We're adding microscope slides with an end people can write on. Pathology and teaching labs use one per specimen: label it, stain it, put a cover glass on, look at it, then file it or bin it. Plan on 20 million a year. We need to make them for under 4 cents each, boxed, so anything that only looks nice has to go.

They have to work with what labs already own. Stage holders and scanner trays take slides 75 to 76.2 mm long, 25 to 26 mm wide and 1 to 1.2 mm thick, and they locate on two neighbouring edges. Staining racks have slots 1.5 to 2.2 mm wide, with 26.3 to 27.5 mm or 76.7 to 78 mm between slot bottoms. The biggest cover glass is 24 x 50 mm, and it has to lie flat clear of the label. Leave at least 17 x 22 mm for writing, in pencil or marker. At least 80% of the light should get through where the specimen sits.

The whole thing, writing included, goes through water, ethanol, xylene and bleach. It may sit in a freezer at -20 °C and see one steam cycle at 121 °C. People write on it flat on the bench, pressing with up to 3 N. They also rest it across staining bars 70 mm apart and push down in the middle with up to 5 N. It shouldn't cut gloves. Slides mustn't stick together in the box, and anyone must be able to tell the specimen side by eye, whichever way up it lies.

---

The slide has no moving parts, so the brief comes down to an outline, a surface that holds writing, and a way to tell the two faces apart. The loads are small. A pencil presses down while the bench supports the whole underside. The worse case is 5 N in the middle of a 70 mm span across staining bars. Heat and solvents reach the label as well as the plate, and that limits the materials more than the loads do.

**A plate that fits every holder and rack**

I first choose the material. Clear polystyrene is cheap and light, but xylene dissolves it. Borosilicate glass stands repeated steam cycles, but it costs more than soda-lime, and the brief asks for only one cycle. At under 4 cents a slide I take soda-lime glass.

The holders allow anything from 75 x 25 to 76.2 x 26 mm. The largest outline would leave 0.5 mm of play in the tightest lengthwise rack and 0.3 mm in the tightest crosswise one. At 75 x 25 mm the play is 1.7 and 1.3 mm, so a wet slide drops in easily. It also uses about 5% less glass: 1875 mm² against 1981 mm². The price is that both sizes sit on the lower limit of the holders, so the grinding tolerance may only run upward.

For thickness, I expect sheet held to ±0.05 mm. A nominal 1.0 mm could arrive at 0.95 mm and 1.2 mm at 1.25 mm, both outside the holders' range. I choose 1.1 mm, which stays between 1.05 and 1.15 mm and leaves 0.05 mm at the top for whatever carries the writing.

The plate weighs 75 x 25 x 1.1 mm x 0.0025 g/mm³ = 5.2 g. Under 5 N across the bars the bending moment is 5 x 70 / 4 = 87.5 N mm. At the thinnest sheet, 1.05 mm, the section modulus is 25 x 1.05² / 6 = 4.6 mm³, so the stress is 19 MPa. I assume 50 MPa for soda-lime with ground edges. Glass strength depends on surface damage, so this needs a test.

Both large faces stay as the sheet maker's fire finish left them. They are flat and parallel, and no polishing is needed. Each reflects about 4%, so 0.96 x 0.96 = 92% gets through, less a little absorption.

**Something to write on that survives xylene**

I compare three ways to make a writing end. A paper or film label about 0.1 mm thick would bring the thickest plate to 1.25 mm, which is too much for the holders, and its adhesive would have to survive xylene. Etching or blasting the glass adds no thickness and nothing that can peel. But it leaves no raised step, so stacked slides would still lie face to face.

I choose a printed coat of two-part epoxy ink with mineral filler. The filler makes the surface rough enough to rub graphite off a pencil and porous enough to take marker ink. Light blue pigment makes it an opaque background. One layer is 0.02 mm thick, so the slide is nominally 1.12 mm high and at most 1.17 mm with the thickest sheet. That passes the holders if the sheet keeps to ±0.05 mm, and leaves 0.33 mm in the narrowest rack slot.

The length of the patch follows from the cover glass. A 50 mm cover with 1 mm free at each end takes 52 mm. The mark described below is 2 mm high and stands 1.5 mm from the patch. That leaves 75 - 52 - 2 - 1.5 = 19.5 mm at the end of the slide. Ink printed right up to the edges would run onto their bevels, so the print stops 0.5 mm short of the glass edge on three sides. The patch is 19 x 24 mm.

The step also helps in the box. With all patches at the same end, each slide rests on the print below it and on its own far edge. The gap is about 0.02 mm beside the print and closes to nothing at the far end. This thin wedge of air keeps the faces from lying fully together, though the far edges still touch.

**Which side is up**

An opaque patch shows through clear glass, so it tells the end but not the face. One clipped corner would tell the face, but it takes a deeper cut than a bevel, and 20 million blanks would then have to be turned the right way up for printing. A symbol left open inside the patch would cost no length, but handwriting or a stuck-on label would hide it.

So I print a check mark beside the patch, in the same ink and the same pass. It is 2 mm high with 0.4 mm strokes, and its point is 8 mm off the centreline. With the patch at the top, the mark stands at the left and reads correctly from the specimen side. From behind it stands at the right and is mirrored. It lies outside the 52 mm clear length.

**Making 1.4 slides a second**

Over 250 days of two shifts, 20 million a year is about 1.4 slides a second. Pressed glass would need both faces polished afterwards. I buy annealed sheet at its final thickness, score it with a wheel, and break it into strips and then blanks. That asks for straight cuts from edge to edge and no steps or hollows in the glass.

Each blank has 0.3 mm a side for wet grinding on diamond wheels, long edges first and then ends. All four edges are ground at 90°, which gives the holder's stops two true edges. Grinding also removes the raw scored edge. But alone it would leave sharp glass along both faces and at the four corners, which can cut a glove and the finger in it. So all of these get a 0.2 mm bevel at 45°, at the cost of further grinding. It stays within the 0.5 mm beside the cover glass and leaves 1.1 - 2 x 0.2 = 0.7 mm of the edge's height square for the holder's stops.

The plate is then washed and dried, and screen printed from two ground edges as stops. Patch and mark share one face, one colour and one screen. I plan to cure at 150 °C for 30 minutes, which is 29 K above the steam cycle and far below the temperature at which the glass would need annealing again. At 1.4 a second a belt oven holds about 2,500 slides, or 4.7 m² of glass before gaps.

The bought items are sheet glass, ink and packaging. There is nothing to assemble: the order is score and break, grind, bevel, wash, print, cure, inspect, and stack with the patches at one end.

**Check against the brief**

- **Holders:** thickness is 1.05 to 1.17 mm against 1 to 1.2 mm, provided the sheet order fixes the ±0.05 mm I expect. Length and width are met only at nominal, 75 x 25 mm, with no margin below, so the grinding must aim above nominal by its own spread, still to be measured, and an undersize slide must be rejected.
- **Racks:** met, with 0.33 mm free in the narrowest slot at the thickest sheet, and at least 1.3 mm between slot bottoms at nominal outline.
- **Cover glass, 24 x 50 mm:** met, on 25 x 52 mm of clear glass, of which 24.6 x 51.8 mm is flat inside the bevels. There is only 0.5 mm beside each long edge, 0.2 mm of it bevel, so it must be laid on with care.
- **Writing area:** met, 19 x 24 mm against 17 x 22 mm, with the print clear of the bevels.
- **Light:** met by calculation, about 91% against 80%.
- **Pencil, 3 N:** the flat underside passes it straight to the bench. Wear of the coat is to be tested.
- **5 N across the bars:** 19 MPa against an assumed 50 MPa; to be tested.
- **Water, ethanol, xylene, bleach:** the glass bears them. The ink must be ordered to bear them, and the patch needs a rub test in each, with pencil and marker on it. Many marker inks dissolve in ethanol and xylene, so a marker that resists both must be specified.
- **-20 °C and one cycle at 121 °C:** to be tested, mainly for the ink. I estimate about 18 MPa in the glass if steam heats it suddenly by 100 K. Repeated steam clouds soda-lime, so this is not reusable autoclave ware.
- **Gloves:** not met by grinding at 90° alone, which would leave the corners square and sharp. The bevels turn each 90° edge into two of 135°. To be tested with gloves, before release.
- **Sticking in the box:** to be tested, since the wedge closes at the far end. If slides cling there, the box needs paper between them.
- **Specimen side:** met, by the position and the reading of the check mark.
- **20 million a year:** every step suits continuous running; line capacity is to be confirmed.
- **Under 4 cents:** not costed. Soda-lime glass and one print pass serve it; the bevels count against it. Glass, ink, grinding, bevelling, printing and boxing must be priced before release.

Two limits remain. The 0.02 mm step is no dam, and the other three sides are open, so a large drop can run off. On a bench the slide offers only 1.1 mm of edge: fingertips can lift it, but a stiff gripper needs a rack or an overhang.

design.py (build123d, millimetres) builds the pieces and their assembly, and ends with product, the parts list, where each made piece names the folder of its shop programs. Its other words: order: each copy with the way it comes from, and how far; carries: the load of its use; yearly: how many are made in a year; spec: the ratings, loads, sizes and flows of such a product.

FILE: design.py
"""Microscope slide with ground edges and a matte writing end."""
from math import sqrt

from build123d import *


# Plate: the 25 x 75 slide format (compare ISO 8037-1), which stage holders, racks and slide boxes take
LENGTH = 75
WIDTH = 25
THICKNESS = 1.1  # the middle of the format's 1 to 1.2
BEVEL = 0.2  # at 45 degrees, so that no edge or corner cuts a glove
GLASS_DENSITY = 0.0025  # g/mm3

# Writing patch: a printed coat that takes pencil and ink; its step keeps stacked slides apart
PATCH_MARGIN = 0.5  # from the glass edges, clear of the bevels
PATCH_LENGTH = 19
PATCH_WIDTH = WIDTH - 2 * PATCH_MARGIN
PATCH_THICKNESS = 0.02  # one cured layer of filled epoxy ink
PATCH_X = PATCH_MARGIN + (PATCH_LENGTH - LENGTH) / 2  # at the left end
HEIGHT = THICKNESS + PATCH_THICKNESS

MARK_HEIGHT = 2
MARK_GAP = 1.5  # from the patch
MARK_STROKE = 0.4
MARK_Y = -8  # at the left, seen from the working face with the patch at the top
MARK_LEG = MARK_HEIGHT * sqrt(2) - MARK_STROKE  # the long leg, at 45 degrees
CLEAR_LENGTH = LENGTH - PATCH_MARGIN - PATCH_LENGTH - MARK_GAP - MARK_HEIGHT  # takes a cover glass of 24 x 50
MARK_X = LENGTH / 2 - CLEAR_LENGTH  # its point


def make_slide():
    with BuildPart() as slide:
        # Plate: fire-finished faces, four edges ground at 90 degrees, then bevelled along both faces and at the corners
        with BuildSketch():
            Rectangle(LENGTH, WIDTH)
        extrude(amount=THICKNESS)
        chamfer(slide.edges(), length=BEVEL)
        # Patch and mark on the upper face, inside the bevels: one epoxy coat, in one solid with the glass
        with BuildSketch(Plane.XY.offset(THICKNESS)):
            with Locations((PATCH_X, 0)):
                Rectangle(PATCH_LENGTH, PATCH_WIDTH)
            with Locations(Location((MARK_X, MARK_Y), 135)):
                Rectangle(MARK_LEG, MARK_STROKE, align=Align.MIN)
                Rectangle(MARK_STROKE, MARK_LEG / 2, align=Align.MIN)
        extrude(amount=PATCH_THICKNESS)
    return slide.part


if __name__ == "__main__":
    assembly = Compound(children=[
        Location((0, 0, 0)) * make_slide(),  # Slide-1
    ])

GRAMS = LENGTH * WIDTH * THICKNESS * GLASS_DENSITY
WEIGHT = round(GRAMS * 9.81 / 1000, 3)  # N
DRAG = round(0.4 * WEIGHT, 3)  # N, dry glass on a stage
PENCIL = 3  # N, down on the patch
PENCIL_DRAG = round(0.2 * PENCIL, 1)  # N, along the stroke
ROLL_TORQUE = round(WEIGHT * WIDTH / 2, 2)  # N mm, about a long edge
COVER_WEIGHT = 0.002  # N, a cover glass of 22 x 22 x 0.17
PATCH_MIDDLE = [PATCH_X, 0, HEIGHT]
CLEAR_MIDDLE = [MARK_X + CLEAR_LENGTH / 2, 0, THICKNESS]
EDGE_GRIP = [PATCH_X, -WIDTH / 2, THICKNESS / 2]  # by the long edges, away from the specimen

product = {
    "name": "Microscope slide with a frosted writing end",
    "yearly": 20_000_000,
    # The plate is clear, its edges are matte, and patch and mark are opaque light blue epoxy: one finish
    "pieces": {"Slide": {"folder": "slide", "material": "soda-lime glass", "finish": "clear"}},
    "order": [{"put": ["Slide-1"]}],
    "carries": [{"on": ["Slide-1"], "newtons": PENCIL}],
    "spec": {
        "size": [LENGTH, WIDTH, HEIGHT],
        "grams": round(GRAMS, 1),
        "mates": [["Slide-1", "slide"]],
        "wetted": ["Slide-1"],
        # Glass and cured epoxy both meet these; a slide is used once, so it sees one steam cycle
        "meets": ["water", "ethanol", "xylene", "bleach", "autoclave"],
        "range_c": [-20, 121],
        "celsius": [-20, 121],
        "acts": [
            {"act": "lift", "mate": "bench", "from": 0, "to": 30,
             "grip": "Slide-1", "at": EDGE_GRIP, "by": ["weight"],
             "curve": [[0, WEIGHT], [30, WEIGHT]], "source": "worked"},
            # Degrees and N mm, from face down (mark mirrored) to face up; rolled about a long edge
            {"act": "turn patch up", "mate": "bench", "from": 180, "to": 0,
             "grip": "Slide-1", "at": EDGE_GRIP, "by": ["weight"],
             "curve": [[180, ROLL_TORQUE], [90, 0], [0, -ROLL_TORQUE]], "source": "worked"},
            {"act": "write on the patch", "mate": "pencil", "from": 0, "to": 15,
             "hold": "Slide-1", "at": PATCH_MIDDLE, "by": ["friction of the pencil"],
             "curve": [[0, PENCIL_DRAG], [15, PENCIL_DRAG]], "source": "worked"},
            {"act": "lower into a staining rack", "mate": "slide slot", "from": 0, "to": 55,
             "grip": "Slide-1", "at": PATCH_MIDDLE, "by": ["weight"],
             "curve": [[0, -WEIGHT], [55, -WEIGHT]], "source": "worked"},
            {"act": "draw from a staining rack", "mate": "slide slot", "from": 0, "to": 55,
             "grip": "Slide-1", "at": PATCH_MIDDLE, "by": ["weight"],
             "curve": [[0, WEIGHT], [55, WEIGHT]], "source": "worked"},
            {"act": "lay on a cover glass", "mate": "cover glass", "from": 0, "to": 10,
             "hold": "Slide-1", "at": CLEAR_MIDDLE, "by": ["cover's weight"],
             "curve": [[0, -COVER_WEIGHT], [10, -COVER_WEIGHT]], "source": "worked"},
            # In and out, the other hand holds the microscope's spring arm open with 1 to 3 N
            {"act": "push into the stage holder", "mate": "microscope stage", "from": 0, "to": 30,
             "grip": "Slide-1", "at": EDGE_GRIP, "by": ["friction on the stage"],
             "curve": [[0, DRAG], [30, DRAG]], "source": "worked"},
            {"act": "draw off the stage", "mate": "microscope stage", "from": 0, "to": 30,
             "grip": "Slide-1", "at": EDGE_GRIP, "by": ["friction on the stage"],
             "curve": [[0, DRAG], [30, DRAG]], "source": "worked"},
        ],
    },
}
